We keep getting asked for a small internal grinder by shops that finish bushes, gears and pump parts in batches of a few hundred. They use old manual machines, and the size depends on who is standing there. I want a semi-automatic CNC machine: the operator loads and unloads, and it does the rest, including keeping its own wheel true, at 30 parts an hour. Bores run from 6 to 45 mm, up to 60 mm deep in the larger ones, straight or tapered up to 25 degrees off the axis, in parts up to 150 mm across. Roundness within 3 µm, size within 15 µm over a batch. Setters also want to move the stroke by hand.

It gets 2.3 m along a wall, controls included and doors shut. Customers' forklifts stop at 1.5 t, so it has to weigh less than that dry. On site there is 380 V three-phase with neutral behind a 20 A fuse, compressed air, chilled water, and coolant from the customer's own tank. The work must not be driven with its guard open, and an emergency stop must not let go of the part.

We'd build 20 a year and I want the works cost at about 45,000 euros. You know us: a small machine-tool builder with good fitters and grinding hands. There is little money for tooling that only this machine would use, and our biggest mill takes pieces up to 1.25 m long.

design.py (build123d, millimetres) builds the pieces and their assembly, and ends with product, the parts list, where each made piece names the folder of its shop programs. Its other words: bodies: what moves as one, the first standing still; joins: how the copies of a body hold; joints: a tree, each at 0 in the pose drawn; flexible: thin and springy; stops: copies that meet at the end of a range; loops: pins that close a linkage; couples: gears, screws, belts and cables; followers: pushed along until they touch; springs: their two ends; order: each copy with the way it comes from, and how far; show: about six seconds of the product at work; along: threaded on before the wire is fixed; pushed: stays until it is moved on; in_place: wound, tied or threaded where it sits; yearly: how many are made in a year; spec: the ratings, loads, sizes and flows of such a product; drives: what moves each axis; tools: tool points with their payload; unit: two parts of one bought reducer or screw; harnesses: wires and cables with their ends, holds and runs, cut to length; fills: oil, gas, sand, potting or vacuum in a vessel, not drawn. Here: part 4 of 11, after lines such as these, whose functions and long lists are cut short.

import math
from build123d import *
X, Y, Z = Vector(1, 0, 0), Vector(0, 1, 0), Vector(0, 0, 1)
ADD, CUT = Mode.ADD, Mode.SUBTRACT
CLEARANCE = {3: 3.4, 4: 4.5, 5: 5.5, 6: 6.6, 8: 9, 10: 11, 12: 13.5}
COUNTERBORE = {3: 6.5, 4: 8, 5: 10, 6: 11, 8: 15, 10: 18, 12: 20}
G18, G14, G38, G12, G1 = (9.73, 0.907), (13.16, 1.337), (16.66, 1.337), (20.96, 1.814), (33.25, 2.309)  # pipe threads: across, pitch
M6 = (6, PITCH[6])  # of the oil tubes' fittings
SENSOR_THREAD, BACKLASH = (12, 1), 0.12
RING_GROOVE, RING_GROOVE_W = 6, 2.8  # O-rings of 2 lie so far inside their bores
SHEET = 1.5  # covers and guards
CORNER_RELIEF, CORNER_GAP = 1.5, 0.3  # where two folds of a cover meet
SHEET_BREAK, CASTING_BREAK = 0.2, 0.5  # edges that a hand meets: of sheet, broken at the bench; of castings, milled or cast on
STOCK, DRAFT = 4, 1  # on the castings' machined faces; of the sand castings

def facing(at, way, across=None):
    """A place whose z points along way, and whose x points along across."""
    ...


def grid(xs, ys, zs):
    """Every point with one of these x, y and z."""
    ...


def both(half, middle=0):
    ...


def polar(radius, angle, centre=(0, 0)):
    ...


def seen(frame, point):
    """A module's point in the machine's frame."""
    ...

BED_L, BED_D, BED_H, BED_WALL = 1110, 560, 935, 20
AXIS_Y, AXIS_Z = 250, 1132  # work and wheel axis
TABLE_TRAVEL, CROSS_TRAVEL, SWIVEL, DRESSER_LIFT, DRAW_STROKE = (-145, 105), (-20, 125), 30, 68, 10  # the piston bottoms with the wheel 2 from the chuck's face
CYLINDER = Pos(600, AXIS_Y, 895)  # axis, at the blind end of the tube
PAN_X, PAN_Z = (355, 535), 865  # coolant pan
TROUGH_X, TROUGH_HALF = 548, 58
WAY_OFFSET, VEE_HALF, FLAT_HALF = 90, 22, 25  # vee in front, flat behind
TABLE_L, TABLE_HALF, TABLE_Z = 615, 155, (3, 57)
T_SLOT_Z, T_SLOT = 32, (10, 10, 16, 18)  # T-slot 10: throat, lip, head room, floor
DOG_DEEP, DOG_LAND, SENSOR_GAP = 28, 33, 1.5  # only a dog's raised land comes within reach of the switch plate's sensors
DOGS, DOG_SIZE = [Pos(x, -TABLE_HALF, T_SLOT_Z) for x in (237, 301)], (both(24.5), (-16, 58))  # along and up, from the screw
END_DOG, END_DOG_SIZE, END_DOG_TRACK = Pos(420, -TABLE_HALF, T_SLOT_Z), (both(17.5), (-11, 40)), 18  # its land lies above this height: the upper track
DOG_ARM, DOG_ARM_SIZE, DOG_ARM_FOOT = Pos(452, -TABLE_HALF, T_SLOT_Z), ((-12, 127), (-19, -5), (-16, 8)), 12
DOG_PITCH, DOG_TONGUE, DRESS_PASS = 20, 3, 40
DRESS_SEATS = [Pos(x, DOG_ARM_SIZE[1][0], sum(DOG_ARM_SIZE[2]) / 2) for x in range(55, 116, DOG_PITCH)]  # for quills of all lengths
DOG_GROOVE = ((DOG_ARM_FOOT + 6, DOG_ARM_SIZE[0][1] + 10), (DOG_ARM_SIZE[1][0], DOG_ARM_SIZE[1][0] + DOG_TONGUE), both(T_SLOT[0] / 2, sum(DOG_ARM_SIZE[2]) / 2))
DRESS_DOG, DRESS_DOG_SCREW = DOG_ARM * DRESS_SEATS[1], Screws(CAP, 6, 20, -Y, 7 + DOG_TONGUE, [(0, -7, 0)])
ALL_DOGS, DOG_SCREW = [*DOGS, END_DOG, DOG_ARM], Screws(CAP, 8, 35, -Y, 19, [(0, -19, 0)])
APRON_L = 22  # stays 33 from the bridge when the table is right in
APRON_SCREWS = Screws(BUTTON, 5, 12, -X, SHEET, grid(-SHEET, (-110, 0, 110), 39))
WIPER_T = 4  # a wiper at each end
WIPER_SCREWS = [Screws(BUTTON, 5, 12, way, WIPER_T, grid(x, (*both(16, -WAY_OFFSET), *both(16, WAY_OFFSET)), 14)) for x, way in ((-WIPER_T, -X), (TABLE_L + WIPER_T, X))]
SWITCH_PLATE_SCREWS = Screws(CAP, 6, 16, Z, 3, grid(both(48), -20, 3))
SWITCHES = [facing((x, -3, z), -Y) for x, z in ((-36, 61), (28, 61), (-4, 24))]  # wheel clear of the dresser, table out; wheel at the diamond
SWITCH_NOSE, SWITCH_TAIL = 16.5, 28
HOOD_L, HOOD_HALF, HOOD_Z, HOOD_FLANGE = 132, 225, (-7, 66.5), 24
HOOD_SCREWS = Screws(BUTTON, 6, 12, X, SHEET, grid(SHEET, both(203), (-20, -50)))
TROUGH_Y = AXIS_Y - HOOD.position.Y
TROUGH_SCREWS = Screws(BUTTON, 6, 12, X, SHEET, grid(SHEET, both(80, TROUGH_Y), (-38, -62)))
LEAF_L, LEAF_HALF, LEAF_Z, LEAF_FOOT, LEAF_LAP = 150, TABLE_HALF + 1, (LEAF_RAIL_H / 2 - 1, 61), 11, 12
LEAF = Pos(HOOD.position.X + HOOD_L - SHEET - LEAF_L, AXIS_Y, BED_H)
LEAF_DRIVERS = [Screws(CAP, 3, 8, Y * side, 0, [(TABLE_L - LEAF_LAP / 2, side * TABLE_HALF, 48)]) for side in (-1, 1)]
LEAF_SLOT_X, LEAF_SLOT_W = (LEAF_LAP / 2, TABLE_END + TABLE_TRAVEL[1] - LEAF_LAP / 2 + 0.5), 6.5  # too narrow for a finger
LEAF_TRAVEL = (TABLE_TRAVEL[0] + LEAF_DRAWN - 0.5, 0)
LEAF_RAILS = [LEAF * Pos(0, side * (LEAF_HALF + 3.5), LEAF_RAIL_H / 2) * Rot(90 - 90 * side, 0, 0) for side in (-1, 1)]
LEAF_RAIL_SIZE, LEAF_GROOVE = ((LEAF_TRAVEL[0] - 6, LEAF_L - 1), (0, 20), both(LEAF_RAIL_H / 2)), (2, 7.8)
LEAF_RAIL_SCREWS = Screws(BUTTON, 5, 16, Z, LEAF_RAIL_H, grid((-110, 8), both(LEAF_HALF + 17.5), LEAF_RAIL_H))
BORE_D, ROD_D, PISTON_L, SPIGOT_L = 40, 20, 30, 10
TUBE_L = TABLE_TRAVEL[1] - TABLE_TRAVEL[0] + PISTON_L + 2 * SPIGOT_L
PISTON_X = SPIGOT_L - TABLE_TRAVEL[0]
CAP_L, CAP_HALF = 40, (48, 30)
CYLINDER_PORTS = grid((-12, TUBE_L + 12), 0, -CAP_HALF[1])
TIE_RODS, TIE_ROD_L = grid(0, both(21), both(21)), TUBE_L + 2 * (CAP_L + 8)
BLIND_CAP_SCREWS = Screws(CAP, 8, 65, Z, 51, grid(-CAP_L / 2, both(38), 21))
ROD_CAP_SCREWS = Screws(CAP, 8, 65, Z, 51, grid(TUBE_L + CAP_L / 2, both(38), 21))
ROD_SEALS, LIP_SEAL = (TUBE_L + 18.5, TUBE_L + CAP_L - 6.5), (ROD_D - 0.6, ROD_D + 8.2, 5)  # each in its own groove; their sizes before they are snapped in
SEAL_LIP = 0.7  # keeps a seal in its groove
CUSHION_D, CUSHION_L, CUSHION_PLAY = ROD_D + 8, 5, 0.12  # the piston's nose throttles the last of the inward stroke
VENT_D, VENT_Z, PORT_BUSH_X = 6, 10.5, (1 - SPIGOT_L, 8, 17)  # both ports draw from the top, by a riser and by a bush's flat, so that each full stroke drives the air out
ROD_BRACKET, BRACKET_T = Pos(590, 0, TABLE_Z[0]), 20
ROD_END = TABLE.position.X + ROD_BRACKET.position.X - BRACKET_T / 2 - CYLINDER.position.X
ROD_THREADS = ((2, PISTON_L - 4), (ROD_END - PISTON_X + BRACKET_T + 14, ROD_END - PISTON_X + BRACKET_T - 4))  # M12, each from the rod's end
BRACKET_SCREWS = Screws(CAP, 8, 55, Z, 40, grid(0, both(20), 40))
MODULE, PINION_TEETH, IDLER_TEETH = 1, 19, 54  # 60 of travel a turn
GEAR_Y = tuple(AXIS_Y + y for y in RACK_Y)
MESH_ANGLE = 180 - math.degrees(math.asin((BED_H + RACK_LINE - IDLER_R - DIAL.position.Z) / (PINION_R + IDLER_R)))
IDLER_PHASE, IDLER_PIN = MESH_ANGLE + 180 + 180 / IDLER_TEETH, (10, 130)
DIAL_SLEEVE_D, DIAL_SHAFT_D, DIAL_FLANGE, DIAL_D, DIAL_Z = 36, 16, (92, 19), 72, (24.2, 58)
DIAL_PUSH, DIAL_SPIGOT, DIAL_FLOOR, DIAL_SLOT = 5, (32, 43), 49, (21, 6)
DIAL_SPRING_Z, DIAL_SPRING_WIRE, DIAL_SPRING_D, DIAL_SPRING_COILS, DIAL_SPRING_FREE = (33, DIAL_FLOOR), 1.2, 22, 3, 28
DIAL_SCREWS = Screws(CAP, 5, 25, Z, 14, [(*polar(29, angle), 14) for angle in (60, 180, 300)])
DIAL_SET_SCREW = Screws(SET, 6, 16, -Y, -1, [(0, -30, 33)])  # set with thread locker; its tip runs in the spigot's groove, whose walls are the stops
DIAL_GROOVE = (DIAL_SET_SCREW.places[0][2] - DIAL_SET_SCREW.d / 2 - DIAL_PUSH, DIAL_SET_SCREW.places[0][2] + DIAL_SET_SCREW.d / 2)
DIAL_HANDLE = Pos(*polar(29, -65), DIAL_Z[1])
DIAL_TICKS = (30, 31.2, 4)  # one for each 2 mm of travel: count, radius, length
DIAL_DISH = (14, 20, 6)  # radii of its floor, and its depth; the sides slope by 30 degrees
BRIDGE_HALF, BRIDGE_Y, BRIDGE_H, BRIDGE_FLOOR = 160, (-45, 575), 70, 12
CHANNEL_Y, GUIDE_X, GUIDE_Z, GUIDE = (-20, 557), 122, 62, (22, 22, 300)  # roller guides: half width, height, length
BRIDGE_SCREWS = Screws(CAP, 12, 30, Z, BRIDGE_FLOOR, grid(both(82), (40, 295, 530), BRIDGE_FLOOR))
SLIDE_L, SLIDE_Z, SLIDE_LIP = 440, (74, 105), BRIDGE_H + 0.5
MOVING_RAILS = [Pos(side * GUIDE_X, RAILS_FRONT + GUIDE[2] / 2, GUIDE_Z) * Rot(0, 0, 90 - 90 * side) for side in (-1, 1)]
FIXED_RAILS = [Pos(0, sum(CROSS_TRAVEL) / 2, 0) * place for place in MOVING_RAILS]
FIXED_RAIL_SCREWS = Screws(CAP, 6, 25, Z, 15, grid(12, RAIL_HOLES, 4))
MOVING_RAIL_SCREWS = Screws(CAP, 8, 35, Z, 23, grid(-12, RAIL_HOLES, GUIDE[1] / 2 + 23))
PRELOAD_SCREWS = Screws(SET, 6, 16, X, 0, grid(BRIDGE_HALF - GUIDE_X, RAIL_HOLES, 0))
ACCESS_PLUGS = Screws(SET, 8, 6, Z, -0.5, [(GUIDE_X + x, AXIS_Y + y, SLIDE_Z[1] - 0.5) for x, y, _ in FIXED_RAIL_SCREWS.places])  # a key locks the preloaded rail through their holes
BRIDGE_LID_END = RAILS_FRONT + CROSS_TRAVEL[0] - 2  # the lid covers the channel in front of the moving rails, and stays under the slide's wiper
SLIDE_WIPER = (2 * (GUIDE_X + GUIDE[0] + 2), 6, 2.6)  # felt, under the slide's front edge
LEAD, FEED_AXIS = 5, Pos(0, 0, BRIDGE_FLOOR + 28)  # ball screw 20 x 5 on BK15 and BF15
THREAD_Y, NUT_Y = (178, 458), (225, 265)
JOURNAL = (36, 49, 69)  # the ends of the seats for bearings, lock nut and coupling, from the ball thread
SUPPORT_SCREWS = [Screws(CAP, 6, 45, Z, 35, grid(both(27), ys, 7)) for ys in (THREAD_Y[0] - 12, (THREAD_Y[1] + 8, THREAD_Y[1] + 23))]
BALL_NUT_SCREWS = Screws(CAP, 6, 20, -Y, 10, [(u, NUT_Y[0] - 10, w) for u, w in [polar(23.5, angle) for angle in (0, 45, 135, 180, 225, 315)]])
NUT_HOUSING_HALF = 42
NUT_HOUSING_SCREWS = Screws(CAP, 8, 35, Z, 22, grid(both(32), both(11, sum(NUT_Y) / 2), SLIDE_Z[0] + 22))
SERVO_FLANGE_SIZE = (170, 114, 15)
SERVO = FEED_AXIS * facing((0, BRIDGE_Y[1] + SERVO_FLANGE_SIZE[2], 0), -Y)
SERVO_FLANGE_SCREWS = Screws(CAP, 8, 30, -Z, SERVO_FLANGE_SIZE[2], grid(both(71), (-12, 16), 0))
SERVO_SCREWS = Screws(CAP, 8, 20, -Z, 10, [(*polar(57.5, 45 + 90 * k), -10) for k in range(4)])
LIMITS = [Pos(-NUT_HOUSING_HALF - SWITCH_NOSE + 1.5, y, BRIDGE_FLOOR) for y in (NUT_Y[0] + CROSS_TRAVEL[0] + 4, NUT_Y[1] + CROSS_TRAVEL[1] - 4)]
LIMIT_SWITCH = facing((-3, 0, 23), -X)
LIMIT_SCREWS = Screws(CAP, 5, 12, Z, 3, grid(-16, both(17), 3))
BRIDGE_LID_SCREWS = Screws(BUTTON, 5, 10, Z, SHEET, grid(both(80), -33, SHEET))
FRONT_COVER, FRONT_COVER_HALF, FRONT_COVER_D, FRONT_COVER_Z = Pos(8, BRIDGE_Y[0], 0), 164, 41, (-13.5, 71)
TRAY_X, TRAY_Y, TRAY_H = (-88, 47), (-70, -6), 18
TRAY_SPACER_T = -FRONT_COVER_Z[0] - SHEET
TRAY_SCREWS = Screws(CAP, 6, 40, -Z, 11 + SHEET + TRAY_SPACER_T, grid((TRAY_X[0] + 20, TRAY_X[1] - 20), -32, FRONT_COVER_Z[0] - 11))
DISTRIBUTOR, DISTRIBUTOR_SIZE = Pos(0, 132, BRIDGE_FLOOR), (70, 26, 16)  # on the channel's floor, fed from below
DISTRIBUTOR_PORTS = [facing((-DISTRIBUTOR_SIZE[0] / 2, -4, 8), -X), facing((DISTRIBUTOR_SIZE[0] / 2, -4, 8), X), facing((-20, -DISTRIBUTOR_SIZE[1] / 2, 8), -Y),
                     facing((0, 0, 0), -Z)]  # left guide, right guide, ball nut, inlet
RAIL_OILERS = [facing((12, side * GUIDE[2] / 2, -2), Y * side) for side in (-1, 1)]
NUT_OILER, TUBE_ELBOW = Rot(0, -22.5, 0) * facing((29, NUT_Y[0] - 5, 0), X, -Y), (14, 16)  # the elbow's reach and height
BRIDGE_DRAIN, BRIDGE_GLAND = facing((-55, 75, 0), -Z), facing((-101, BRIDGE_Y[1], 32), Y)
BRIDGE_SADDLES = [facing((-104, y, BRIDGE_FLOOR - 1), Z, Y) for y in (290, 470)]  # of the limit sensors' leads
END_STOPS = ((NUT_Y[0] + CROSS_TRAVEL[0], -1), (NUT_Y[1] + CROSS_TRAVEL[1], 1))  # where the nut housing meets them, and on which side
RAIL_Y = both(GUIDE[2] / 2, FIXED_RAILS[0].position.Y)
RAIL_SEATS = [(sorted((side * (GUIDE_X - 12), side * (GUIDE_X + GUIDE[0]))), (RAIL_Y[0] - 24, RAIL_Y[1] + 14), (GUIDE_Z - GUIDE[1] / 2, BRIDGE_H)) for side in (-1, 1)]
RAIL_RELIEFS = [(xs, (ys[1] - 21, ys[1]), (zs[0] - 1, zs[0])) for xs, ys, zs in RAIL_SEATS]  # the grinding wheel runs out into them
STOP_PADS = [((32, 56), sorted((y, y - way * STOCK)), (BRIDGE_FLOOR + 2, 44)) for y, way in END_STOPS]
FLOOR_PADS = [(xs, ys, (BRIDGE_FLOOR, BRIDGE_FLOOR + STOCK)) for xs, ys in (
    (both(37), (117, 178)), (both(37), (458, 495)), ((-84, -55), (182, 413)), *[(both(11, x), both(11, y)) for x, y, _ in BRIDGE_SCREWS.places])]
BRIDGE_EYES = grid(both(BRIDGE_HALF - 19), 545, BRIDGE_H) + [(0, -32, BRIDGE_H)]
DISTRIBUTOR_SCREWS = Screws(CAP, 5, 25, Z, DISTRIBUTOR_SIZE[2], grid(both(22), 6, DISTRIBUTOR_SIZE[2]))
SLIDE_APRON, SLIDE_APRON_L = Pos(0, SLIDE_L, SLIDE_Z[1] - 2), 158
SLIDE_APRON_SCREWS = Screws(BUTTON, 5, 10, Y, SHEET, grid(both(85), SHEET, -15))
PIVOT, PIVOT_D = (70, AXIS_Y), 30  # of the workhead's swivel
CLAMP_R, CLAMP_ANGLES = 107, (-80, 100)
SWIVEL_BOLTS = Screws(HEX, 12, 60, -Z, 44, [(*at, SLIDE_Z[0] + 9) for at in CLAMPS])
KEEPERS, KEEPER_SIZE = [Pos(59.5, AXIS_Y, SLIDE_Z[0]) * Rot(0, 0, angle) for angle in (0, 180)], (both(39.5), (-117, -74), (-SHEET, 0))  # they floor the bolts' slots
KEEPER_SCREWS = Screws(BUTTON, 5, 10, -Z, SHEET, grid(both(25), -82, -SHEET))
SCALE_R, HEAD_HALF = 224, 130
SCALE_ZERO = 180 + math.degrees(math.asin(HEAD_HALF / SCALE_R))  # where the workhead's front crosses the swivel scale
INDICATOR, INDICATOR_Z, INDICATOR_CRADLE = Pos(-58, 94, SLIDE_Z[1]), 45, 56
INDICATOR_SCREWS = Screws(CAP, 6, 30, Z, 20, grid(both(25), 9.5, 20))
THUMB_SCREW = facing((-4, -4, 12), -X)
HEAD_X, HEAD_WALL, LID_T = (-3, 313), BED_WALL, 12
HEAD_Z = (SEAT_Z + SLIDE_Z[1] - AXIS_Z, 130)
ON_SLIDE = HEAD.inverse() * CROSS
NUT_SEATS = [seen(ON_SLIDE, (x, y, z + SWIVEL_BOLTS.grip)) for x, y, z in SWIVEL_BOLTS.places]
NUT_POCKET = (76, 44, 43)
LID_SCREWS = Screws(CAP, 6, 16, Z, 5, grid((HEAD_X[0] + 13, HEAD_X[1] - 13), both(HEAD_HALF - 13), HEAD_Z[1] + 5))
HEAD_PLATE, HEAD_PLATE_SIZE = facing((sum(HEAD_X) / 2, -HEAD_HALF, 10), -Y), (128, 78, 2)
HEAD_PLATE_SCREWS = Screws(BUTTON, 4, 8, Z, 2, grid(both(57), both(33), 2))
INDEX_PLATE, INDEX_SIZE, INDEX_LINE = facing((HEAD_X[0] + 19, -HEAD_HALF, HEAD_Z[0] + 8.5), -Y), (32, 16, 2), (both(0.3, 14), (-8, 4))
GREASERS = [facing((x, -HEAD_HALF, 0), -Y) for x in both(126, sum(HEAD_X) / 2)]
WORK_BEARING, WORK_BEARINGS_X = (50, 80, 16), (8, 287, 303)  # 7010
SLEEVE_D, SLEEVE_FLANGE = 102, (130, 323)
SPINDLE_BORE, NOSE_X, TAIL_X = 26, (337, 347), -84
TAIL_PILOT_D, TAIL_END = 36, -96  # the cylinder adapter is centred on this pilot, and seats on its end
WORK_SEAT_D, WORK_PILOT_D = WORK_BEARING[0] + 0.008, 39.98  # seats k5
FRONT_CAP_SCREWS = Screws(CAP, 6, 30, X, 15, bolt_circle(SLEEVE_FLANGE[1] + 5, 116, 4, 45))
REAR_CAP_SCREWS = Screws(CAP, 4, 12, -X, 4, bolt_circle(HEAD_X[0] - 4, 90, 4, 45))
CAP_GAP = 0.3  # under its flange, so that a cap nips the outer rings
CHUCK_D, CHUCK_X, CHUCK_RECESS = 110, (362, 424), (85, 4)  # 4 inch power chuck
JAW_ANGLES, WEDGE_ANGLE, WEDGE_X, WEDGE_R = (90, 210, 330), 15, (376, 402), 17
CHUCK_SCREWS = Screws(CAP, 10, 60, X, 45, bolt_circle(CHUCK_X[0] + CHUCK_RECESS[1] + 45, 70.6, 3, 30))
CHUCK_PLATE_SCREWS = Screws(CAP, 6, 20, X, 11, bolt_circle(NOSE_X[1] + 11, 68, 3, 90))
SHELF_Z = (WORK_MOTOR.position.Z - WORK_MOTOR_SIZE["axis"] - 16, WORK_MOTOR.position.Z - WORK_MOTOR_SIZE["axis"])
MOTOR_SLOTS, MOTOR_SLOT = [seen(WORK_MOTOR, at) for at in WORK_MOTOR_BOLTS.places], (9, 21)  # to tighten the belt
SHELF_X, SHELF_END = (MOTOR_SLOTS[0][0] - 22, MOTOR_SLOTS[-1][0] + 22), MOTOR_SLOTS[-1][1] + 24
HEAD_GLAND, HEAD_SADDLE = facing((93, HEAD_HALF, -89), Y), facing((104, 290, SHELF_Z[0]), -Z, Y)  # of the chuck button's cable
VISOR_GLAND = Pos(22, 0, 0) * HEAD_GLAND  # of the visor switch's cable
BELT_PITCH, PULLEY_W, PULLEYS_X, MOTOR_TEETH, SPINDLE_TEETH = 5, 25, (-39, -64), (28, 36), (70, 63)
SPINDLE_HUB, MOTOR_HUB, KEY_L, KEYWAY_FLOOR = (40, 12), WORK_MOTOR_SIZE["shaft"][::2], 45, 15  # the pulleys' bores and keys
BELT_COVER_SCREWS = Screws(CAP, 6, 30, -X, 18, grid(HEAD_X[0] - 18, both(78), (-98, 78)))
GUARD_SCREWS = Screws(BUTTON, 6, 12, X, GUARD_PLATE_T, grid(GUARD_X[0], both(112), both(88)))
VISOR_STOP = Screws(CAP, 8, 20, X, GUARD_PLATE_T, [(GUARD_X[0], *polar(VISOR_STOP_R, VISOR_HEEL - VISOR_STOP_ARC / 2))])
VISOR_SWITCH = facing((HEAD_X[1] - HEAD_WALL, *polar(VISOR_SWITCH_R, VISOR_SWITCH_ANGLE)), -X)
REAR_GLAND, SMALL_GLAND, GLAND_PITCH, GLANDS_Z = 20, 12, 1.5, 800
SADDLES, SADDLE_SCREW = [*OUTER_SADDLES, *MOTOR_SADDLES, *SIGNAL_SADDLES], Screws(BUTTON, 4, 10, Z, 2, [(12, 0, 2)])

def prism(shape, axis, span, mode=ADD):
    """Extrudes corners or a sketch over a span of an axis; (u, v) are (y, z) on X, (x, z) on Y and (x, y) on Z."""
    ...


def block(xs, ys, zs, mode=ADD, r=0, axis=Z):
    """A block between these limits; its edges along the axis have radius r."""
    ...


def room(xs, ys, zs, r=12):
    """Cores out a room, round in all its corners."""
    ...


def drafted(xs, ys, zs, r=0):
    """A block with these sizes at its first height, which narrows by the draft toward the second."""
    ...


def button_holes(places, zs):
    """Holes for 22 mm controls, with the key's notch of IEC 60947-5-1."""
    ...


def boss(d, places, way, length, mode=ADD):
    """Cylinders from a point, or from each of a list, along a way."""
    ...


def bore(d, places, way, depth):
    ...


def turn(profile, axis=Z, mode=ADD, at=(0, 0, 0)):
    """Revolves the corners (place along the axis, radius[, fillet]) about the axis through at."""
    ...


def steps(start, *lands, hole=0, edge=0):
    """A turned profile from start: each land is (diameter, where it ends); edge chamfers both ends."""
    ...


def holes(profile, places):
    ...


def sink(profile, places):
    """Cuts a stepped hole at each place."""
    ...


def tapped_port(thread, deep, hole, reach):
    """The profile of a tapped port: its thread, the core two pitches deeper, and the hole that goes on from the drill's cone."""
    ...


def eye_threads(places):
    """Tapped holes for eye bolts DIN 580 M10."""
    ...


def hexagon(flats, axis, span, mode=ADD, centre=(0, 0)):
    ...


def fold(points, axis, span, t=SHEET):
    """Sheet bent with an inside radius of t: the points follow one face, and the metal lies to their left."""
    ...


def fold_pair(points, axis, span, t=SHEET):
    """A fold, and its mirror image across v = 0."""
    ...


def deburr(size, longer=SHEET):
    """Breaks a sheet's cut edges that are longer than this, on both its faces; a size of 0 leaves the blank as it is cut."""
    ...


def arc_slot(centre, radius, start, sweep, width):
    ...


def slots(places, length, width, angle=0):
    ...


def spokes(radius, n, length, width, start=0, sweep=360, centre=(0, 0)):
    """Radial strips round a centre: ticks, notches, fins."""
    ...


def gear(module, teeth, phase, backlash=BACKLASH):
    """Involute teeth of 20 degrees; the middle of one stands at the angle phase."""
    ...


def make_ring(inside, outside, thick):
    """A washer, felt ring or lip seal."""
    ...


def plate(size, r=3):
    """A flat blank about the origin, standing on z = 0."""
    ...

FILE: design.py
def make_cover_leaf(edge=SHEET_BREAK):
    (sole, top), (first, last) = LEAF_Z, LEAF_SLOT_X
    with BuildPart() as leaf:
        fold(mirrored([(-LEAF_HALF - LEAF_FOOT, sole), (-LEAF_HALF, sole), (-LEAF_HALF, top)]), X, (0, LEAF_L))
        prism(slots([((first + last) / 2, LEAF_DRIVERS[0].places[0][2])], last - first + LEAF_SLOT_W, LEAF_SLOT_W), Y, both(LEAF_HALF + SHEET), CUT)
        deburr(edge)
    return leaf.part


def make_leaf_rail():
    wide, deep = LEAF_GROOVE
    with BuildPart() as rail:
        block(*LEAF_RAIL_SIZE)
        prism(slots([((LEAF_TRAVEL[0] + LEAF_L) / 2, 0)], LEAF_L - LEAF_TRAVEL[0] + wide, wide), Y, (0, deep), CUT)
        LEAF_RAIL_SCREWS.clear(LEAF_RAILS[1].inverse() * LEAF)
    return rail.part


def make_table_apron(edge=SHEET_BREAK):
    with BuildPart() as apron:
        fold([(-APRON_L, 22), (0, 28), (0, 46)], Y, both(WAY_OFFSET + FLAT_HALF + 10))
        APRON_SCREWS.clear()
        deburr(edge)
    return apron.part


def make_way_wiper():
    with BuildPart() as wiper:
        prism([(-WAY_OFFSET - 27, 0), (-WAY_OFFSET - VEE_HALF, 0), (-WAY_OFFSET - 4, 4 - VEE_HALF), (4 - WAY_OFFSET, 4 - VEE_HALF), (VEE_HALF - WAY_OFFSET, 0),
               (WAY_OFFSET + 27, 0), (WAY_OFFSET + 27, 24), (-WAY_OFFSET - 27, 24)], X, (0, WIPER_T))
        WIPER_SCREWS[1].clear(Pos(-TABLE_L, 0, 0))
    return wiper.part


def dog(xs, zs, land=None):
    with BuildPart() as body:
        r = 0 if land else 3
        prism([(xs[0], 0), (xs[1], 0), (xs[1], -DOG_DEEP, r), (xs[0], -DOG_DEEP, r)], Z, zs)
        if land:
            block(land[0], (-DOG_LAND, -DOG_DEEP), land[1])
        block(xs, (0, DOG_TONGUE), both(T_SLOT[0] / 2 - 0.05))
        bore(CLEARANCE[DOG_SCREW.d], (0, 0, 0), Y, DOG_TONGUE)
        DOG_SCREW.clear(sunk=10)
    return body.part


def make_stroke_dog():
    return dog(*DOG_SIZE)


def make_end_dog():
    xs, zs = END_DOG_SIZE
    return dog(xs, zs, (xs, (END_DOG_TRACK, zs[1])))


def make_dog_arm():
    xs, (front, back), zs = DOG_ARM_SIZE
    with BuildPart() as arm:
        block(*DOG_ARM_SIZE)
        block((xs[0], DOG_ARM_FOOT), (back, 0), zs)
        block((xs[0], DOG_ARM_FOOT), (0, DOG_TONGUE), both(T_SLOT[0] / 2 - 0.05))
        block(*DOG_GROOVE, CUT, 4, Y)
        bore(CLEARANCE[DOG_SCREW.d], (0, front, 0), Y, DOG_TONGUE - front)
        for seat in DRESS_SEATS:
            DRESS_DOG_SCREW.tap(seat, back - front)
    return arm.part


def make_dress_dog():
    front, seat, d = -DOG_LAND - DOG_ARM_SIZE[1][0], DRESS_DOG_SCREW.places[0][1], DRESS_DOG_SCREW.d
    with BuildPart() as body:
        block(both(DRESS_PASS / 2), (front, 0), [z - DRESS_SEATS[0].position.Z for z in DOG_ARM_SIZE[2]])
        block(both(DRESS_PASS / 2), (0, DOG_TONGUE - 0.5), both(T_SLOT[0] / 2 - 0.05))
        for wide, to in ((COUNTERBORE[d], seat), (CLEARANCE[d], DOG_TONGUE)):
            prism(slots([(0, 0)], DOG_PITCH + wide, wide), Y, (front, to), CUT)
    return body.part


def make_t_nut():
    with BuildPart() as nut:  # DIN 508 for T-slot 10
        block(both(7.5), (4, T_SLOT[1]), both(4.85))
        block(both(7.5), (T_SLOT[1], 16), both(7.5))
        bore(8, (0, 0, 0), Y, 16)
    return nut.part


def make_switch_plate():
    with BuildPart() as bracket:
        fold([(-32, 0), (0, 0), (0, 75)], X, both(60), 3)
        sink(steps(-3, (SENSOR_THREAD[0], 0)), SWITCHES)
        SWITCH_PLATE_SCREWS.clear()
    return bracket.part


def make_proximity_switch(nose=SWITCH_NOSE):
    """With its lock nut on z = 0; it looks toward -z."""
    with BuildPart() as switch:
        turn(steps(-nose, (12, 20), (9, SWITCH_TAIL)))
        hexagon(17, Z, (0, 4))
    return switch.part


def make_table_hood(edge=SHEET_BREAK):
    low, top = HOOD_Z
    short, near = 2 * SHEET + CORNER_RELIEF, SHEET + CORNER_GAP
    with BuildPart() as hood:
        fold([(HOOD_HALF, low), (HOOD_HALF, top), (-HOOD_HALF, top), (-HOOD_HALF, low)], X, (short, HOOD_L - short))
        fold([(HOOD_L, low), (HOOD_L, top), (0, top)], Y, both(HOOD_HALF - short))
        block((HOOD_L - SHEET, HOOD_L), both(HOOD_HALF - near), (low, top - short))
        fold_pair([(HOOD_L, HOOD_HALF), (0, HOOD_HALF), (0, HOOD_HALF - HOOD_FLANGE)], Z, (low, top - short))
        for side in (-1, 1):
            block((0, SHEET), (side * (HOOD_HALF - 38), side * (HOOD_HALF - 9)), (-62, -1))  # ears
        HOOD_SCREWS.clear()
        deburr(edge)
    return hood.part


def make_drip_trough():
    half, low, top = TROUGH_HALF + 6, PAN_Z - BED_H - 6, HOOD_Z[0] - 1
    short, near = 2 * SHEET + CORNER_RELIEF, SHEET + CORNER_GAP
    with BuildPart() as trough:  # its corners are sealed before it is coated
        fold([(-half, top), (-half, low), (half, low), (half, top)], X, (short, HOOD_L - short))
        fold([(0, low), (HOOD_L, low), (HOOD_L, top)], Y, both(half - short))
        block((HOOD_L - SHEET, HOOD_L), both(half - near), (low + short, top))
        for side in (-1, 1):
            block((short, HOOD_L), (side * half, side * (half - SHEET)), (low + short, top))
        fold_pair([(HOOD_L, half), (SHEET, half), (SHEET, half + 26)], Z, (low + short, -28))
        TROUGH_SCREWS.clear(Pos(0, -TROUGH_Y, 0))
    return trough.part


def make_cylinder_tube():
    with BuildPart() as tube:
        turn([(0, 25), (TUBE_L, 25), (TUBE_L, BORE_D / 2 + 0.6), (TUBE_L - 2, BORE_D / 2), (2, BORE_D / 2), (0, BORE_D / 2 + 0.6)], X)
    return tube.part


def cylinder_cap(way, pocket, riser):
    """The block lies along way from x = 0, and its spigot with the O-ring's groove on the other side; the port rises so far past the axis."""
    groove = both(way * RING_GROOVE_W / 2, -way * RING_GROOVE)
    block((0, way * CAP_L), both(CAP_HALF[0]), both(CAP_HALF[1]))
    turn(steps(0, (BORE_D - 0.04, groove[1]), (BORE_D - 3.2, groove[0]), (BORE_D - 0.04, -way * SPIGOT_L)), X)
    bore(CUSHION_D, (-way * SPIGOT_L, 0, 0), X * way, pocket)
    sink(tapped_port(G14, 11, 8, CAP_HALF[1] + riser), [facing((-way * CYLINDER_PORTS[0][0], 0, -CAP_HALF[1]), -Z)])
    bore(CLEARANCE[6], TIE_RODS, X * way, CAP_L)


def make_blind_cap():
    with BuildPart() as cap:
        cylinder_cap(-1, CUSHION_L + 1, VENT_Z + 4)
        bore(VENT_D, (SPIGOT_L, 0, VENT_Z), -X, SPIGOT_L - CYLINDER_PORTS[0][0])
        BLIND_CAP_SCREWS.clear(sunk=9)
    return cap.part


def make_rod_cap():
    with BuildPart() as cap:
        cylinder_cap(1, SPIGOT_L + PORT_BUSH_X[2], 0)
        bore(ROD_D, (0, 0, 0), X, CAP_L)
        bore(ROD_D + 8, grid([x - TUBE_L for x in ROD_SEALS], 0, 0), X, LIP_SEAL[2])
        for x, way in zip(ROD_SEALS, (-X, X)):  # they snap in past low lips; the full land between them backs the seal
            bore(ROD_D + 8 - 2 * SEAL_LIP, (x - TUBE_L, 0, 0), way, 8)
        ROD_CAP_SCREWS.clear(Pos(-TUBE_L, 0, 0), 9)
    return cap.part


def make_port_bush():
    """It fills the rod cap's pocket: the oil goes round its neck, and along the flat on top."""
    start, neck, end = PORT_BUSH_X
    with BuildPart() as bush:
        turn(steps(start, (CUSHION_D + 0.03, neck), (ROD_D + 3, end), hole=ROD_D + 0.2, edge=0.4), X)
        turn([(neck - 2, CUSHION_D / 2 + 0.4), (neck, CUSHION_D / 2 + 0.4), (neck, CUSHION_D / 2 - 0.4)], X, CUT)  # lead-in of the press fit
        block((start, neck), both(CUSHION_D), (ROD_D / 2 + 1.8, CUSHION_D), CUT)
    return bush.part


def make_piston():
    with BuildPart() as piston:
        turn(steps(-CUSHION_L, (CUSHION_D - CUSHION_PLAY, 0), (BORE_D - 0.06, PISTON_L / 2 - 2), (BORE_D - 5.2, PISTON_L / 2 + 2), (BORE_D - 0.06, PISTON_L), hole=12, edge=1), X)
    return piston.part


def make_piston_rod():
    shoulder = ROD_END - PISTON_X
    with BuildPart() as rod:
        turn(steps(ROD_THREADS[0][0], (12, ROD_THREADS[0][1]), (9.4, PISTON_L), (ROD_D - 0.04, shoulder), (12, ROD_THREADS[1][0]), edge=1.2), X)
        chamfer(rod.edges().filter_by(GeomType.CIRCLE).group_by(SortBy.RADIUS)[-1].sort_by(Axis.X)[-1], 1.5)  # leads into the seals
    return rod.part


def make_rod_bracket():
    down = CYLINDER.position.Z - BED_H - TABLE_Z[0]
    with BuildPart() as bracket:
        prism([(-32, 0), (32, 0), (32, -22), (16, down - 18, 6), (-16, down - 18, 6), (-32, -22)], X, both(BRACKET_T / 2))
        bore(CLEARANCE[12], (-BRACKET_T / 2, 0, down), X, BRACKET_T)
        BRACKET_SCREWS.tap()
    return bracket.part


def make_idler_gear():
    with BuildPart() as idler:
        prism(gear(MODULE, IDLER_TEETH, IDLER_PHASE), Z, (0, GEAR_Y[1] - GEAR_Y[0]))
        Hole(IDLER_PIN[0] / 2)
    return idler.part


def make_idler_pin():
    with BuildPart() as pin:
        turn(steps(-IDLER_PIN[1], (IDLER_PIN[0] - 0.04, -0.1), edge=0.5))
    return pin.part


def make_dial_pinion():
    with BuildPart() as pinion:
        prism(gear(MODULE, PINION_TEETH, MESH_ANGLE), Z, (-GEAR_Y[1], -GEAR_Y[0]))
        turn(steps(-GEAR_Y[0], (DIAL_SHAFT_D - 0.04, DIAL_FLOOR - 1)))
        for side in (-1, 1):  # the tang
            block(both(DIAL_SHAFT_D), (side * (DIAL_SLOT[1] / 2 - 0.1), side * DIAL_SHAFT_D), (DIAL_SPIGOT[1], DIAL_FLOOR), CUT)
    return pinion.part

def make_dial_housing():
    d, end = DIAL_SPIGOT
    with BuildPart() as housing:
        turn(steps(0.2 - GEAR_Y[0], (DIAL_SLEEVE_D - 0.03, 0), DIAL_FLANGE, hole=DIAL_SHAFT_D, edge=2))
        turn(steps(DIAL_FLANGE[1], (d - 0.06, DIAL_GROOVE[0]), (d - 4.4, DIAL_GROOVE[1]), (d - 0.06, end), hole=DIAL_SHAFT_D))
        bore(DIAL_SPRING_D + 1, (0, 0, DIAL_SPRING_Z[0]), Z, end)
        block(both(0.4), (DIAL_D / 2 + 1, DIAL_FLANGE[0] / 2), (DIAL_FLANGE[1] - 0.3, DIAL_FLANGE[1]), CUT)  # index
        DIAL_SCREWS.clear(sunk=10)
    return housing.part


def make_hand_dial():
    (back, front), r, (inner, outer, deep), slope = DIAL_Z, DIAL_D / 2, DIAL_DISH, math.tan(math.radians(30))
    with BuildPart() as dial:
        turn([(back, 0), (back, 31), (40, 31), (42, r), (front, r, 2), (front, outer + deep * slope), (front - deep, outer),
              (front - deep, inner), (front - 2, inner - (deep - 2) * slope), (front - 2, 0)])
        turn(steps(back, (DIAL_SPIGOT[0], DIAL_FLOOR)), mode=CUT)
        prism(slots([(0, 0)], *DIAL_SLOT), Z, (DIAL_FLOOR, front), CUT)
        count, radius, long = DIAL_TICKS
        bore(1, [(*polar(radius, 360 * k / count), back) for k in range(count)], Z, long)
        DIAL_SET_SCREW.tap(through=17)
        sink(steps(-13, (5, -11), (6, 0)), [DIAL_HANDLE])
    return dial.part


def make_dial_spring():
    return make_ring(DIAL_SPRING_D - 2 * DIAL_SPRING_WIRE, DIAL_SPRING_D, DIAL_SPRING_Z[1] - DIAL_SPRING_Z[0])


def make_dial_handle():
    with BuildPart() as handle:
        turn([(-9, 0), (-9, 3), (0, 3), (0, 4.5), (22, 6, 3), (22, 0)])
    return handle.part


# ---- Cross feed

def bridge_casting():
    top, floor = BRIDGE_H + STOCK, BRIDGE_FLOOR - 1
    with BuildPart() as bridge:
        prism([(-BRIDGE_HALF, BRIDGE_Y[0], 4), (BRIDGE_HALF, BRIDGE_Y[0], 4), (BRIDGE_HALF, BRIDGE_Y[1] + STOCK), (-BRIDGE_HALF, BRIDGE_Y[1] + STOCK)], Z, (-STOCK, top))
        chamfer(bridge.edges().filter_by(Axis.Z).group_by(Axis.Y)[-1], STOCK + 2)  # 2 of it is left beside the milled rear face
        room(both(GUIDE_X), CHANNEL_Y, (floor, top + 20), 8)
        room(both(GUIDE_X + GUIDE[0] + 1), (DISTRIBUTOR.position.Y - 12, RAIL_Y[0] - 4), (floor, top + 20), 8)  # bay of the oil tubes
        block(both(28), (CHANNEL_Y[1] - 8, BRIDGE_Y[1] + STOCK), (floor + 2, top + 20), CUT, 12, Y)  # passes the coupling
        for side in (-1, 1):  # the moving rails run out through the rear wall, under the slide
            block((side * (GUIDE_X - GUIDE[0] - 3), side * (GUIDE_X + 2)), (RAIL_SEATS[0][1][1] + 3, BRIDGE_Y[1] + STOCK), (GUIDE_Z - GUIDE[1] / 2 - 4, top + 20), CUT, 3, Y)
        for y, way in END_STOPS:
            block((32, GUIDE_X + 5), (y + way, y + way * 15), (floor, 44))
        for (xs, ys, (_, high)), (_, way) in zip(STOP_PADS, END_STOPS):
            block(xs, (ys[0] + min(way, 0), ys[1] + max(way, 0)), (BRIDGE_FLOOR + 2, high))
        for xs, ys, (_, high) in FLOOR_PADS:
            block(xs, ys, (floor, high), r=4)
    return bridge.part


def make_bridge():
    with BuildPart() as bridge:
        add(bridge_casting())
        block(both(BRIDGE_HALF), BRIDGE_Y, (0, BRIDGE_H), Mode.INTERSECT)
        for seat in RAIL_SEATS:
            block(*seat, CUT, 10)
        for relief in RAIL_RELIEFS:
            block(*relief, CUT, 10)
        for pad in STOP_PADS + FLOOR_PADS:
            block(*pad, CUT)
        sink(steps(-BRIDGE_FLOOR, (G14[0], 0)), [BRIDGE_DRAIN])
        bore(12, tuple(DISTRIBUTOR.position), -Z, BRIDGE_FLOOR)
        sink(steps(CHANNEL_Y[1] - BRIDGE_Y[1], (16, 0)), [BRIDGE_GLAND])  # M16 x 1.5, for the limit sensors' leads
        BRIDGE_SCREWS.clear()
        SERVO_FLANGE_SCREWS.tap(SERVO, BRIDGE_Y[1] - CHANNEL_Y[1])
        PRELOAD_SCREWS.tap(FIXED_RAILS[1], PRELOAD_SCREWS.length)
        for screws, frame in [*zip(SUPPORT_SCREWS, [FEED_AXIS] * 2), *zip([LIMIT_SCREWS] * 2, LIMITS), (DISTRIBUTOR_SCREWS, DISTRIBUTOR)]:
            screws.tap(frame, BRIDGE_FLOOR)
        for place in BRIDGE_SADDLES:
            SADDLE_SCREW.tap(place, place.position.Z)
        for screws, frame in [*zip([FIXED_RAIL_SCREWS] * 2, FIXED_RAILS), (BRIDGE_LID_SCREWS, Pos(0, 0, BRIDGE_H)), (TRAY_SCREWS, Pos())]:
            screws.tap(frame)
        eye_threads(BRIDGE_EYES)
    return bridge.part


def make_servo_flange():
    with BuildPart() as flange:
        plate(SERVO_FLANGE_SIZE, 8)
        turn(steps(0, (95.04, 4), (54, SERVO_FLANGE_SIZE[2])), mode=CUT)
        SERVO_FLANGE_SCREWS.clear()
        SERVO_SCREWS.tap(through=SERVO_FLANGE_SIZE[2])
    return flange.part


def make_tray_spacer():
    with BuildPart() as spacer:
        block(TRAY_X, (BRIDGE_Y[0], TRAY_Y[1]), (-TRAY_SPACER_T, 0), r=4)
        TRAY_SCREWS.clear()
    return spacer.part


def make_cross_slide():
    under, top = SLIDE_Z
    with BuildPart() as slide:
        block(both(BRIDGE_HALF), (0, SLIDE_L), (SLIDE_LIP, top), r=4)
        for xs in (both(GUIDE_X - GUIDE[0]), (GUIDE_X - 1, BRIDGE_HALF - 13), (13 - BRIDGE_HALF, 1 - GUIDE_X)):
            block(xs, (0, SLIDE_L), (BRIDGE_H, under), CUT)
        block(both(GUIDE_X), (0, SLIDE_L), (BRIDGE_H, GUIDE_Z + GUIDE[1] / 2), CUT)
        bore(PIVOT_D, (*PIVOT, top), -Z, 20)
        for angle in CLAMP_ANGLES:
            prism(arc_slot(PIVOT, CLAMP_R, angle, -SWIVEL, 12.2), Z, (BRIDGE_H, top), CUT)
            prism(arc_slot(PIVOT, CLAMP_R, angle + 2, -SWIVEL - 4, 19), Z, (BRIDGE_H, SWIVEL_BOLTS.places[0][2]), CUT)  # holds the bolt's head
        prism(spokes(SCALE_R, SWIVEL + 1, 8, 0.6, SCALE_ZERO - SWIVEL, SWIVEL, PIVOT), Z, (top - 0.3, top), CUT)
        for rail in MOVING_RAILS:
            MOVING_RAIL_SCREWS.clear(rail, 10)
        NUT_HOUSING_SCREWS.clear(sunk=10)
        ACCESS_PLUGS.tap()
        bore(6.8, ACCESS_PLUGS.places, -Z, top - under)
        INDICATOR_SCREWS.tap(INDICATOR, top - under)
        SLIDE_APRON_SCREWS.tap(SLIDE_APRON)
        for keeper in KEEPERS:
            KEEPER_SCREWS.tap(keeper)
        eye_threads([(side * 20, SLIDE_L / 2 + side * 70, top) for side in (-1, 1)])
    return slide.part


def make_bolt_keeper():
    with BuildPart() as keeper:
        block(*KEEPER_SIZE, r=3)
        KEEPER_SCREWS.clear()
    return keeper.part


def guide_rail(side, vee):
    wide, high, long = GUIDE
    prism([(side * u, v) for u, v in ((1, -high / 2), (wide, -high / 2), (wide, high / 2), (1, high / 2), (1, vee - 1), (vee, 0), (1, 1 - vee))], Y, both(long / 2))


def make_fixed_rail():
    """With the cage of crossed rollers, and an oil port in each end."""
    with BuildPart() as rail:
        guide_rail(1, 6.1)
        for oiler in RAIL_OILERS:
            sink(tapped_port(M6, 7, 2.5, 32), [oiler])
            bore(2, seen(oiler, (0, 0, -30)), -X, 10)
        block(both(0.4), both(112), both(8))
        with Locations(*[Location((0, 21 * k, 0), (0, 45 + 90 * k, 0)) for k in range(-5, 6)]):
            Cylinder(4.5, 8.4)
        FIXED_RAIL_SCREWS.clear(sunk=8)
    return rail.part


def make_moving_rail():
    with BuildPart() as rail:
        guide_rail(-1, 6.4)
        MOVING_RAIL_SCREWS.tap(through=GUIDE[1])
    return rail.part


def make_ball_screw():
    front, back = THREAD_Y
    with BuildPart() as screw:
        turn(steps(front - 13, (15, front), (20, back), (15, back + JOURNAL[1]), (12, back + JOURNAL[2]), edge=0.5), Y)
    return screw.part


def make_ball_nut():
    with BuildPart() as nut:
        turn(steps(NUT_Y[0] - 10, (58, NUT_Y[0]), (35.98, NUT_Y[1]), hole=20), Y)
        for side in (-1, 1):
            block(both(30), (NUT_Y[0] - 10, NUT_Y[0]), (side * 22, side * 30), CUT)
        sink(tapped_port(M6, 7, 2.5, 20), [NUT_OILER])
        BALL_NUT_SCREWS.clear()
    return nut.part


def make_nut_housing():
    home = Pos(0, -NUT_Y[0], 0)
    with BuildPart() as housing:
        block(both(NUT_HOUSING_HALF), (0, NUT_Y[1] - NUT_Y[0]), (-25, SLIDE_Z[0] - FEED_AXIS.position.Z))
        bore(36, (0, 0, 0), Y, NUT_Y[1] - NUT_Y[0])
        BALL_NUT_SCREWS.tap(home)
        NUT_HOUSING_SCREWS.tap(home * FEED_AXIS.inverse())
    return housing.part


def make_support_block(end):
    span = (THREAD_Y[1] + 2, THREAD_Y[1] + 35) if end else (THREAD_Y[0] - 22, THREAD_Y[0] - 2)
    with BuildPart() as support:
        prism([(-35, -28), (35, -28), (35, 7), (20, 7), (20, 20), (-20, 20), (-20, 7), (-35, 7)], Y, span)
        turn(steps(span[0], (22.1, span[1])), Y, CUT)
        SUPPORT_SCREWS[end].clear()
    return support.part


def make_bellows_coupling():
    with BuildPart() as coupling:
        turn(steps(0, (49, 21), *[(d, 21 + 2.5 * k) for k, d in enumerate((38, 46) * 3 + (38,), 1)], (49, 59), edge=1), Y)
        turn(steps(0, (12, 21), (30, 38), (19, 59)), Y, CUT)
    return coupling.part


def make_servo_case():
    with BuildPart() as case:
        block(both(50), both(50), (-10, 0), r=6)
        prism([(u * a, v * b) for u, v, order in ((1, 1, 1), (-1, 1, -1), (-1, -1, 1), (1, -1, -1)) for a, b in ((50, 20), (20, 50))[::order]], Z, (-112, -10))
        turn(steps(-141, (90, -112), edge=2))
        boss(95, (0, 0, 0), Z, 3)
        boss(24, [(40, 0, -80), (36, 0, -126)], X, 26)  # power and encoder sockets
        bore(19.2, (0, 0, 3), -Z, 110)
        SERVO_SCREWS.clear()
    return case.part


def make_limit_bracket():
    with BuildPart() as bracket:
        fold([(-25, 0), (0, 0), (0, 36)], Y, both(25), 3)
        sink(steps(-3, (SENSOR_THREAD[0], 0)), [LIMIT_SWITCH])
        LIMIT_SCREWS.clear()
    return bracket.part


def make_bridge_lid(edge=SHEET_BREAK):
    with BuildPart() as lid:
        block(both(SLIDE_WIPER[0] / 2), (BRIDGE_Y[0], BRIDGE_LID_END), (0, SHEET), r=2)
        BRIDGE_LID_SCREWS.clear()
        deburr(edge)
    return lid.part


def make_slide_wiper():
    with BuildPart() as wiper:
        plate(SLIDE_WIPER, 0)
    return wiper.part


def make_slide_cover(edge=SHEET_BREAK):
    low, top = FRONT_COVER_Z
    short, near = 2 * SHEET + CORNER_RELIEF, SHEET + CORNER_GAP
    with BuildPart() as cover:
        fold([(0, top), (-FRONT_COVER_D, top), (-FRONT_COVER_D, low), (0, low)], X, both(FRONT_COVER_HALF - short))
        fold([(-FRONT_COVER_HALF, 0), (-FRONT_COVER_HALF, -FRONT_COVER_D), (FRONT_COVER_HALF, -FRONT_COVER_D), (FRONT_COVER_HALF, 0)], Z, (low + short, top - short))
        for zs in ((low, low + SHEET), (top - SHEET, top)):
            block(both(FRONT_COVER_HALF - near), (short - FRONT_COVER_D, 0), zs)
        for side in (-1, 1):
            block((side * FRONT_COVER_HALF, side * (FRONT_COVER_HALF - SHEET)), (short - FRONT_COVER_D, 0), (low + SHEET, top - SHEET))
        block([x - FRONT_COVER.position.X for x in TRAY_X], (0, TRAY_Y[1] - BRIDGE_Y[0]), (low, low + SHEET))  # tongue under the bridge
        TRAY_SCREWS.clear(FRONT_COVER.inverse())
        deburr(edge)
    return cover.part


def make_drip_tray():
    with BuildPart() as tray:
        block(TRAY_X, TRAY_Y, (-TRAY_H, 0), r=6)
        block((TRAY_X[0] + 4, TRAY_X[1] - 4), (TRAY_Y[0] + 4, -42), (4 - TRAY_H, 0), CUT, 5.5)
        TRAY_SCREWS.clear(Pos(0, 0, -FRONT_COVER_Z[0]), 8)
    return tray.part


def make_oil_distributor():
    with BuildPart() as distributor:
        plate(DISTRIBUTOR_SIZE, 2)
        add(holes(steps(0, (9, 16)), DISTRIBUTOR_PORTS))
        sink(steps(-6, (2.5, 16)), DISTRIBUTOR_PORTS)
        DISTRIBUTOR_SCREWS.clear()
    return distributor.part


def make_slide_apron(edge=SHEET_BREAK):
    short = 2 * SHEET + CORNER_RELIEF
    with BuildPart() as apron:
        fold([(SLIDE_APRON_L, 0), (0, 0), (0, -24)], X, both(BRIDGE_HALF - short))
        fold([(BRIDGE_HALF, -30), (BRIDGE_HALF, 0), (-BRIDGE_HALF, 0), (-BRIDGE_HALF, -30)], Y, (short, SLIDE_APRON_L))
        SLIDE_APRON_SCREWS.clear()
        deburr(edge)
    return apron.part


def make_swivel_pin():
    with BuildPart() as pin:
        turn(steps(-20, (PIVOT_D + 0.03, 0), (PIVOT_D - 0.04, 18), edge=1))
    return pin.part


def make_indicator_block():
    with BuildPart() as holder:
        block(both(33), (-14, 18), (0, 30), r=3)
        bore(INDICATOR_CRADLE, (0, -14, INDICATOR_Z), Y, 32)
        bore(8, (0, THUMB_SCREW.position.Y, 0), Z, 30)
        sink(steps(-2, (5, 30)), [THUMB_SCREW])
        INDICATOR_SCREWS.clear(sunk=12)
    return holder.part


def make_dial_indicator():
    """Its plunger at the back reads the workhead's swivel."""
    reach = AXIS_Y - HEAD_HALF - INDICATOR.position.Y - 0.3
    with BuildPart() as indicator:
        turn([(-18, 0), (-18, 4), (-16, 4), (-16, 23), (-19, 24), (-19, 27, 1), (4, 27), (4, 4), (16, 4), (16, 2), (reach - 2, 2), (reach, 0)], Y, at=(0, 0, INDICATOR_Z))
        boss(8, (0, THUMB_SCREW.position.Y, 2), Z, 20)
    return indicator.part


def make_thumb_screw():
    with BuildPart() as screw:
        turn(steps(0, (5, 32), (10, 40), (18, 47), edge=0.5))
    return screw.part


# ---- Workhead

def workhead_casting(stock):
    (left, right), (sole, top), (wide, deep, high) = HEAD_X, HEAD_Z, NUT_POCKET
    inner, first, last = HEAD_HALF - HEAD_WALL, MOTOR_SLOTS[0], MOTOR_SLOTS[-1]
    with BuildPart() as core:
        block((left + HEAD_WALL, right - HEAD_WALL), both(inner), (NUT_SEATS[0][2] + 4, top + stock), r=24)
        fillet(core.edges().group_by(Axis.Z)[0], 6)
    with BuildPart() as head:
        block((left - stock, right + stock), both(HEAD_HALF), (sole - stock, top + stock), r=4)
        add(core.part, mode=CUT)
        for x, way in ((left, 1), (right, -1)):  # spindle bosses, tied to the walls, each with a pad for an eye bolt
            boss(140, (x, 0, 0), X * way, 56)
            block((x + way * HEAD_WALL, x + way * 54), both(inner), both(11))
            block((x + way * HEAD_WALL, x + way * 54), both(50), (sole, 0))
            boss(26, (x + way * 42, 0, 60), Z, 20)
        block(HEAD_X, both(12), (sole, -64), ADD, 6, X)  # ties both bosses to the floor
        for x, y, z in NUT_SEATS:
            side = math.copysign(1, y)
            block(both(wide / 2 + 10, x - 4), (side * inner, side * (HEAD_HALF - deep - 10)), (z - 10, z + high + 10), ADD, 12, Y)
            block(both(wide / 2, x - 4), (side * HEAD_HALF, side * (HEAD_HALF - deep)), (z, z + high), CUT, 10, Y)
        block(SHELF_X, (HEAD_HALF, SHELF_END), (SHELF_Z[0], SHELF_Z[1] + stock))  # the motor's shelf
        for x in (first[0] + 28, last[0] - 28):
            prism([(HEAD_HALF, SHELF_Z[0]), (HEAD_HALF, sole + 8), (HEAD_HALF + 20, sole + 8), (last[1] + 10, SHELF_Z[0])], X, both(6, x))
        bore(SLEEVE_D - 2 * stock, (left - stock, 0, 0), X, right - left + 2 * stock)
        block(both(40, HEAD_PLATE.position.X), (-HEAD_HALF, -inner), both(26, HEAD_PLATE.position.Z), CUT, 10, Y)
    return head.part


def make_workhead():
    with BuildPart() as head:
        add(workhead_casting(0))
        # The breaks of top and sole run out in the corners' radii; those of the shelf stop short of the wall
        for axis, sides, zs, span in ((X, both(HEAD_HALF), HEAD_Z, HEAD_X), (Y, HEAD_X, HEAD_Z, both(HEAD_HALF)),
                                      (X, SHELF_END, SHELF_Z, SHELF_X), (Y, SHELF_X, SHELF_Z, (HEAD_HALF + 10, SHELF_END))):
            for side, z, _ in grid(sides, zs, 0):
                prism([polar(CASTING_BREAK, 90 * k, (side, z)) for k in range(4)], axis, span, CUT)
        bore(CLEARANCE[12], NUT_SEATS, -Z, 25)
        bore(PIVOT_D, seen(ON_SLIDE, (*PIVOT, SLIDE_Z[1])), Z, 19)
        prism(slots([at[:2] for at in MOTOR_SLOTS], MOTOR_SLOT[1], MOTOR_SLOT[0], 90), Z, SHELF_Z, CUT)
        sink(steps(45 - HEAD_HALF, (5, -10), (6, 0)), GREASERS)
        sink(steps(-HEAD_WALL - 1, (SMALL_GLAND, 0)), [HEAD_GLAND, VISOR_GLAND])
        sink(steps(-HEAD_WALL, (SENSOR_THREAD[0], 0)), [VISOR_SWITCH])
        VISOR_STOP.tap()
        eye_threads(grid((HEAD_X[0] + 42, HEAD_X[1] - 42), 0, 80))
        for screws, frame in ((LID_SCREWS, Pos()), (FRONT_CAP_SCREWS, Pos()), (HEAD_PLATE_SCREWS, HEAD_PLATE), (GUARD_SCREWS, Pos()), (SADDLE_SCREW, HEAD_SADDLE)):
            screws.tap(frame)
        BELT_COVER_SCREWS.tap(through=HEAD_WALL + 6)
    return head.part


def head_lid_casting():
    with BuildPart() as lid:
        drafted(HEAD_X, both(HEAD_HALF), (-STOCK, LID_T), 4)
        fillet(lid.edges().group_by(Axis.Z)[-1], 3)
    return lid.part


def make_head_lid():
    with BuildPart() as lid:
        add(head_lid_casting())
        split(bisect_by=Plane.XY)
        LID_SCREWS.clear(Pos(0, 0, -HEAD_Z[1]), 8)
    return lid.part


def make_button_plate():
    with BuildPart() as sign:
        plate(HEAD_PLATE_SIZE)
        button_holes([Pos()], (0, HEAD_PLATE_SIZE[2]))
        HEAD_PLATE_SCREWS.clear()
    return sign.part


def make_index_plate():
    with BuildPart() as index:
        plate(INDEX_SIZE, 1)
        block(*INDEX_LINE, both(0.3, INDEX_SIZE[2]), CUT)
    return index.part


def make_grease_nipple():
    with BuildPart() as nipple:
        turn([(-5, 0), (-5, 3), (3, 3), (3, 2), (6, 2), (7, 3.2), (10, 2.5), (10, 0)])
        hexagon(8, Z, (0, 3))
    return nipple.part


def make_work_spindle():
    with BuildPart() as spindle:  # tail M40 x 1.5, bearing nut M50 x 1.5
        turn(steps(TAIL_END, (TAIL_PILOT_D - 0.01, TAIL_X), (40, PULLEYS_X[0] + PULLEY_W), (46, -7), (50, WORK_BEARINGS_X[0] + 4), (WORK_SEAT_D, WORK_BEARINGS_X[0] + 22), (49, WORK_BEARINGS_X[1] - 6),
                   (WORK_SEAT_D, WORK_BEARINGS_X[2] + WORK_BEARING[2]), (58, NOSE_X[0]), (100, NOSE_X[1]), (WORK_PILOT_D, NOSE_X[1] + 5), hole=SPINDLE_BORE, edge=1), X)
        prism(slots([(PULLEYS_X[0], 0)], KEY_L, SPINDLE_HUB[1]), Z, (KEYWAY_FLOOR, SPINDLE_HUB[0]), CUT)
        CHUCK_PLATE_SCREWS.tap(through=NOSE_X[1] - NOSE_X[0])
    return spindle.part


def make_spindle_key():
    with BuildPart() as key:
        prism(slots([(0, 0)], KEY_L, SPINDLE_HUB[1]), Z, (0, 8))
    return key.part


def grease_holes(radius):
    bore(5, [(nipple.position.X, 0, 0) for nipple in GREASERS], -Y, radius)


def make_spindle_sleeve():
    with BuildPart() as sleeve:
        turn(steps(HEAD_X[0], (SLEEVE_D - 0.03, HEAD_X[1]), SLEEVE_FLANGE, hole=WORK_BEARING[1], edge=1), X)
        grease_holes(SLEEVE_D)
        FRONT_CAP_SCREWS.clear()
        REAR_CAP_SCREWS.tap()
    return sleeve.part


def make_outer_spacer():
    with BuildPart() as spacer:
        turn(steps(WORK_BEARINGS_X[0] + WORK_BEARING[2], (WORK_BEARING[1] - 0.1, WORK_BEARINGS_X[1]), hole=71, edge=0.5), X)
        grease_holes(SLEEVE_D)
    return spacer.part


def make_inner_spacer():
    with BuildPart() as spacer:
        turn(steps(WORK_BEARINGS_X[0] + WORK_BEARING[2], (58, WORK_BEARINGS_X[1]), hole=WORK_BEARING[0] + 0.1, edge=0.5), X)
    return spacer.part


def make_work_front_cap():
    with BuildPart() as cap:
        turn(steps(SLEEVE_FLANGE[1] - 4, (WORK_BEARING[1] - 0.05, SLEEVE_FLANGE[1]), (140, NOSE_X[0] - 2), edge=1), X)
        turn(steps(SLEEVE_FLANGE[1] - 4, (71, SLEEVE_FLANGE[1]), (58.5, 326), (63, 328), (58.5, 330), (63, 332), (58.5, NOSE_X[0])), X, CUT)  # labyrinth
        FRONT_CAP_SCREWS.clear(sunk=8)
    return cap.part


def make_work_rear_cap():
    with BuildPart() as cap:
        turn(steps(HEAD_X[0] - 9, (SLEEVE_D - 0.5, HEAD_X[0] - CAP_GAP), (WORK_BEARING[1] - 0.05, WORK_BEARINGS_X[0]), edge=0.5), X)
        turn(steps(HEAD_X[0] - 9, (46.5, -8), (72, WORK_BEARINGS_X[0])), X, CUT)
        REAR_CAP_SCREWS.clear(sunk=6)
    return cap.part


def make_chuck_plate():
    with BuildPart() as flange:
        turn(steps(NOSE_X[1], (104, CHUCK_X[0] - 0.5), (CHUCK_RECESS[0] - 0.02, CHUCK_X[0] + CHUCK_RECESS[1]), edge=0.5), X)
        turn(steps(NOSE_X[1], (40, NOSE_X[1] + 6), (SPINDLE_BORE, CHUCK_X[1])), X, CUT)
        CHUCK_PLATE_SCREWS.clear(sunk=9)
        CHUCK_SCREWS.tap(through=19)
    return flange.part


def wedge_radius(x):
    return WEDGE_R - (x - WEDGE_X[0]) * math.tan(math.radians(WEDGE_ANGLE))
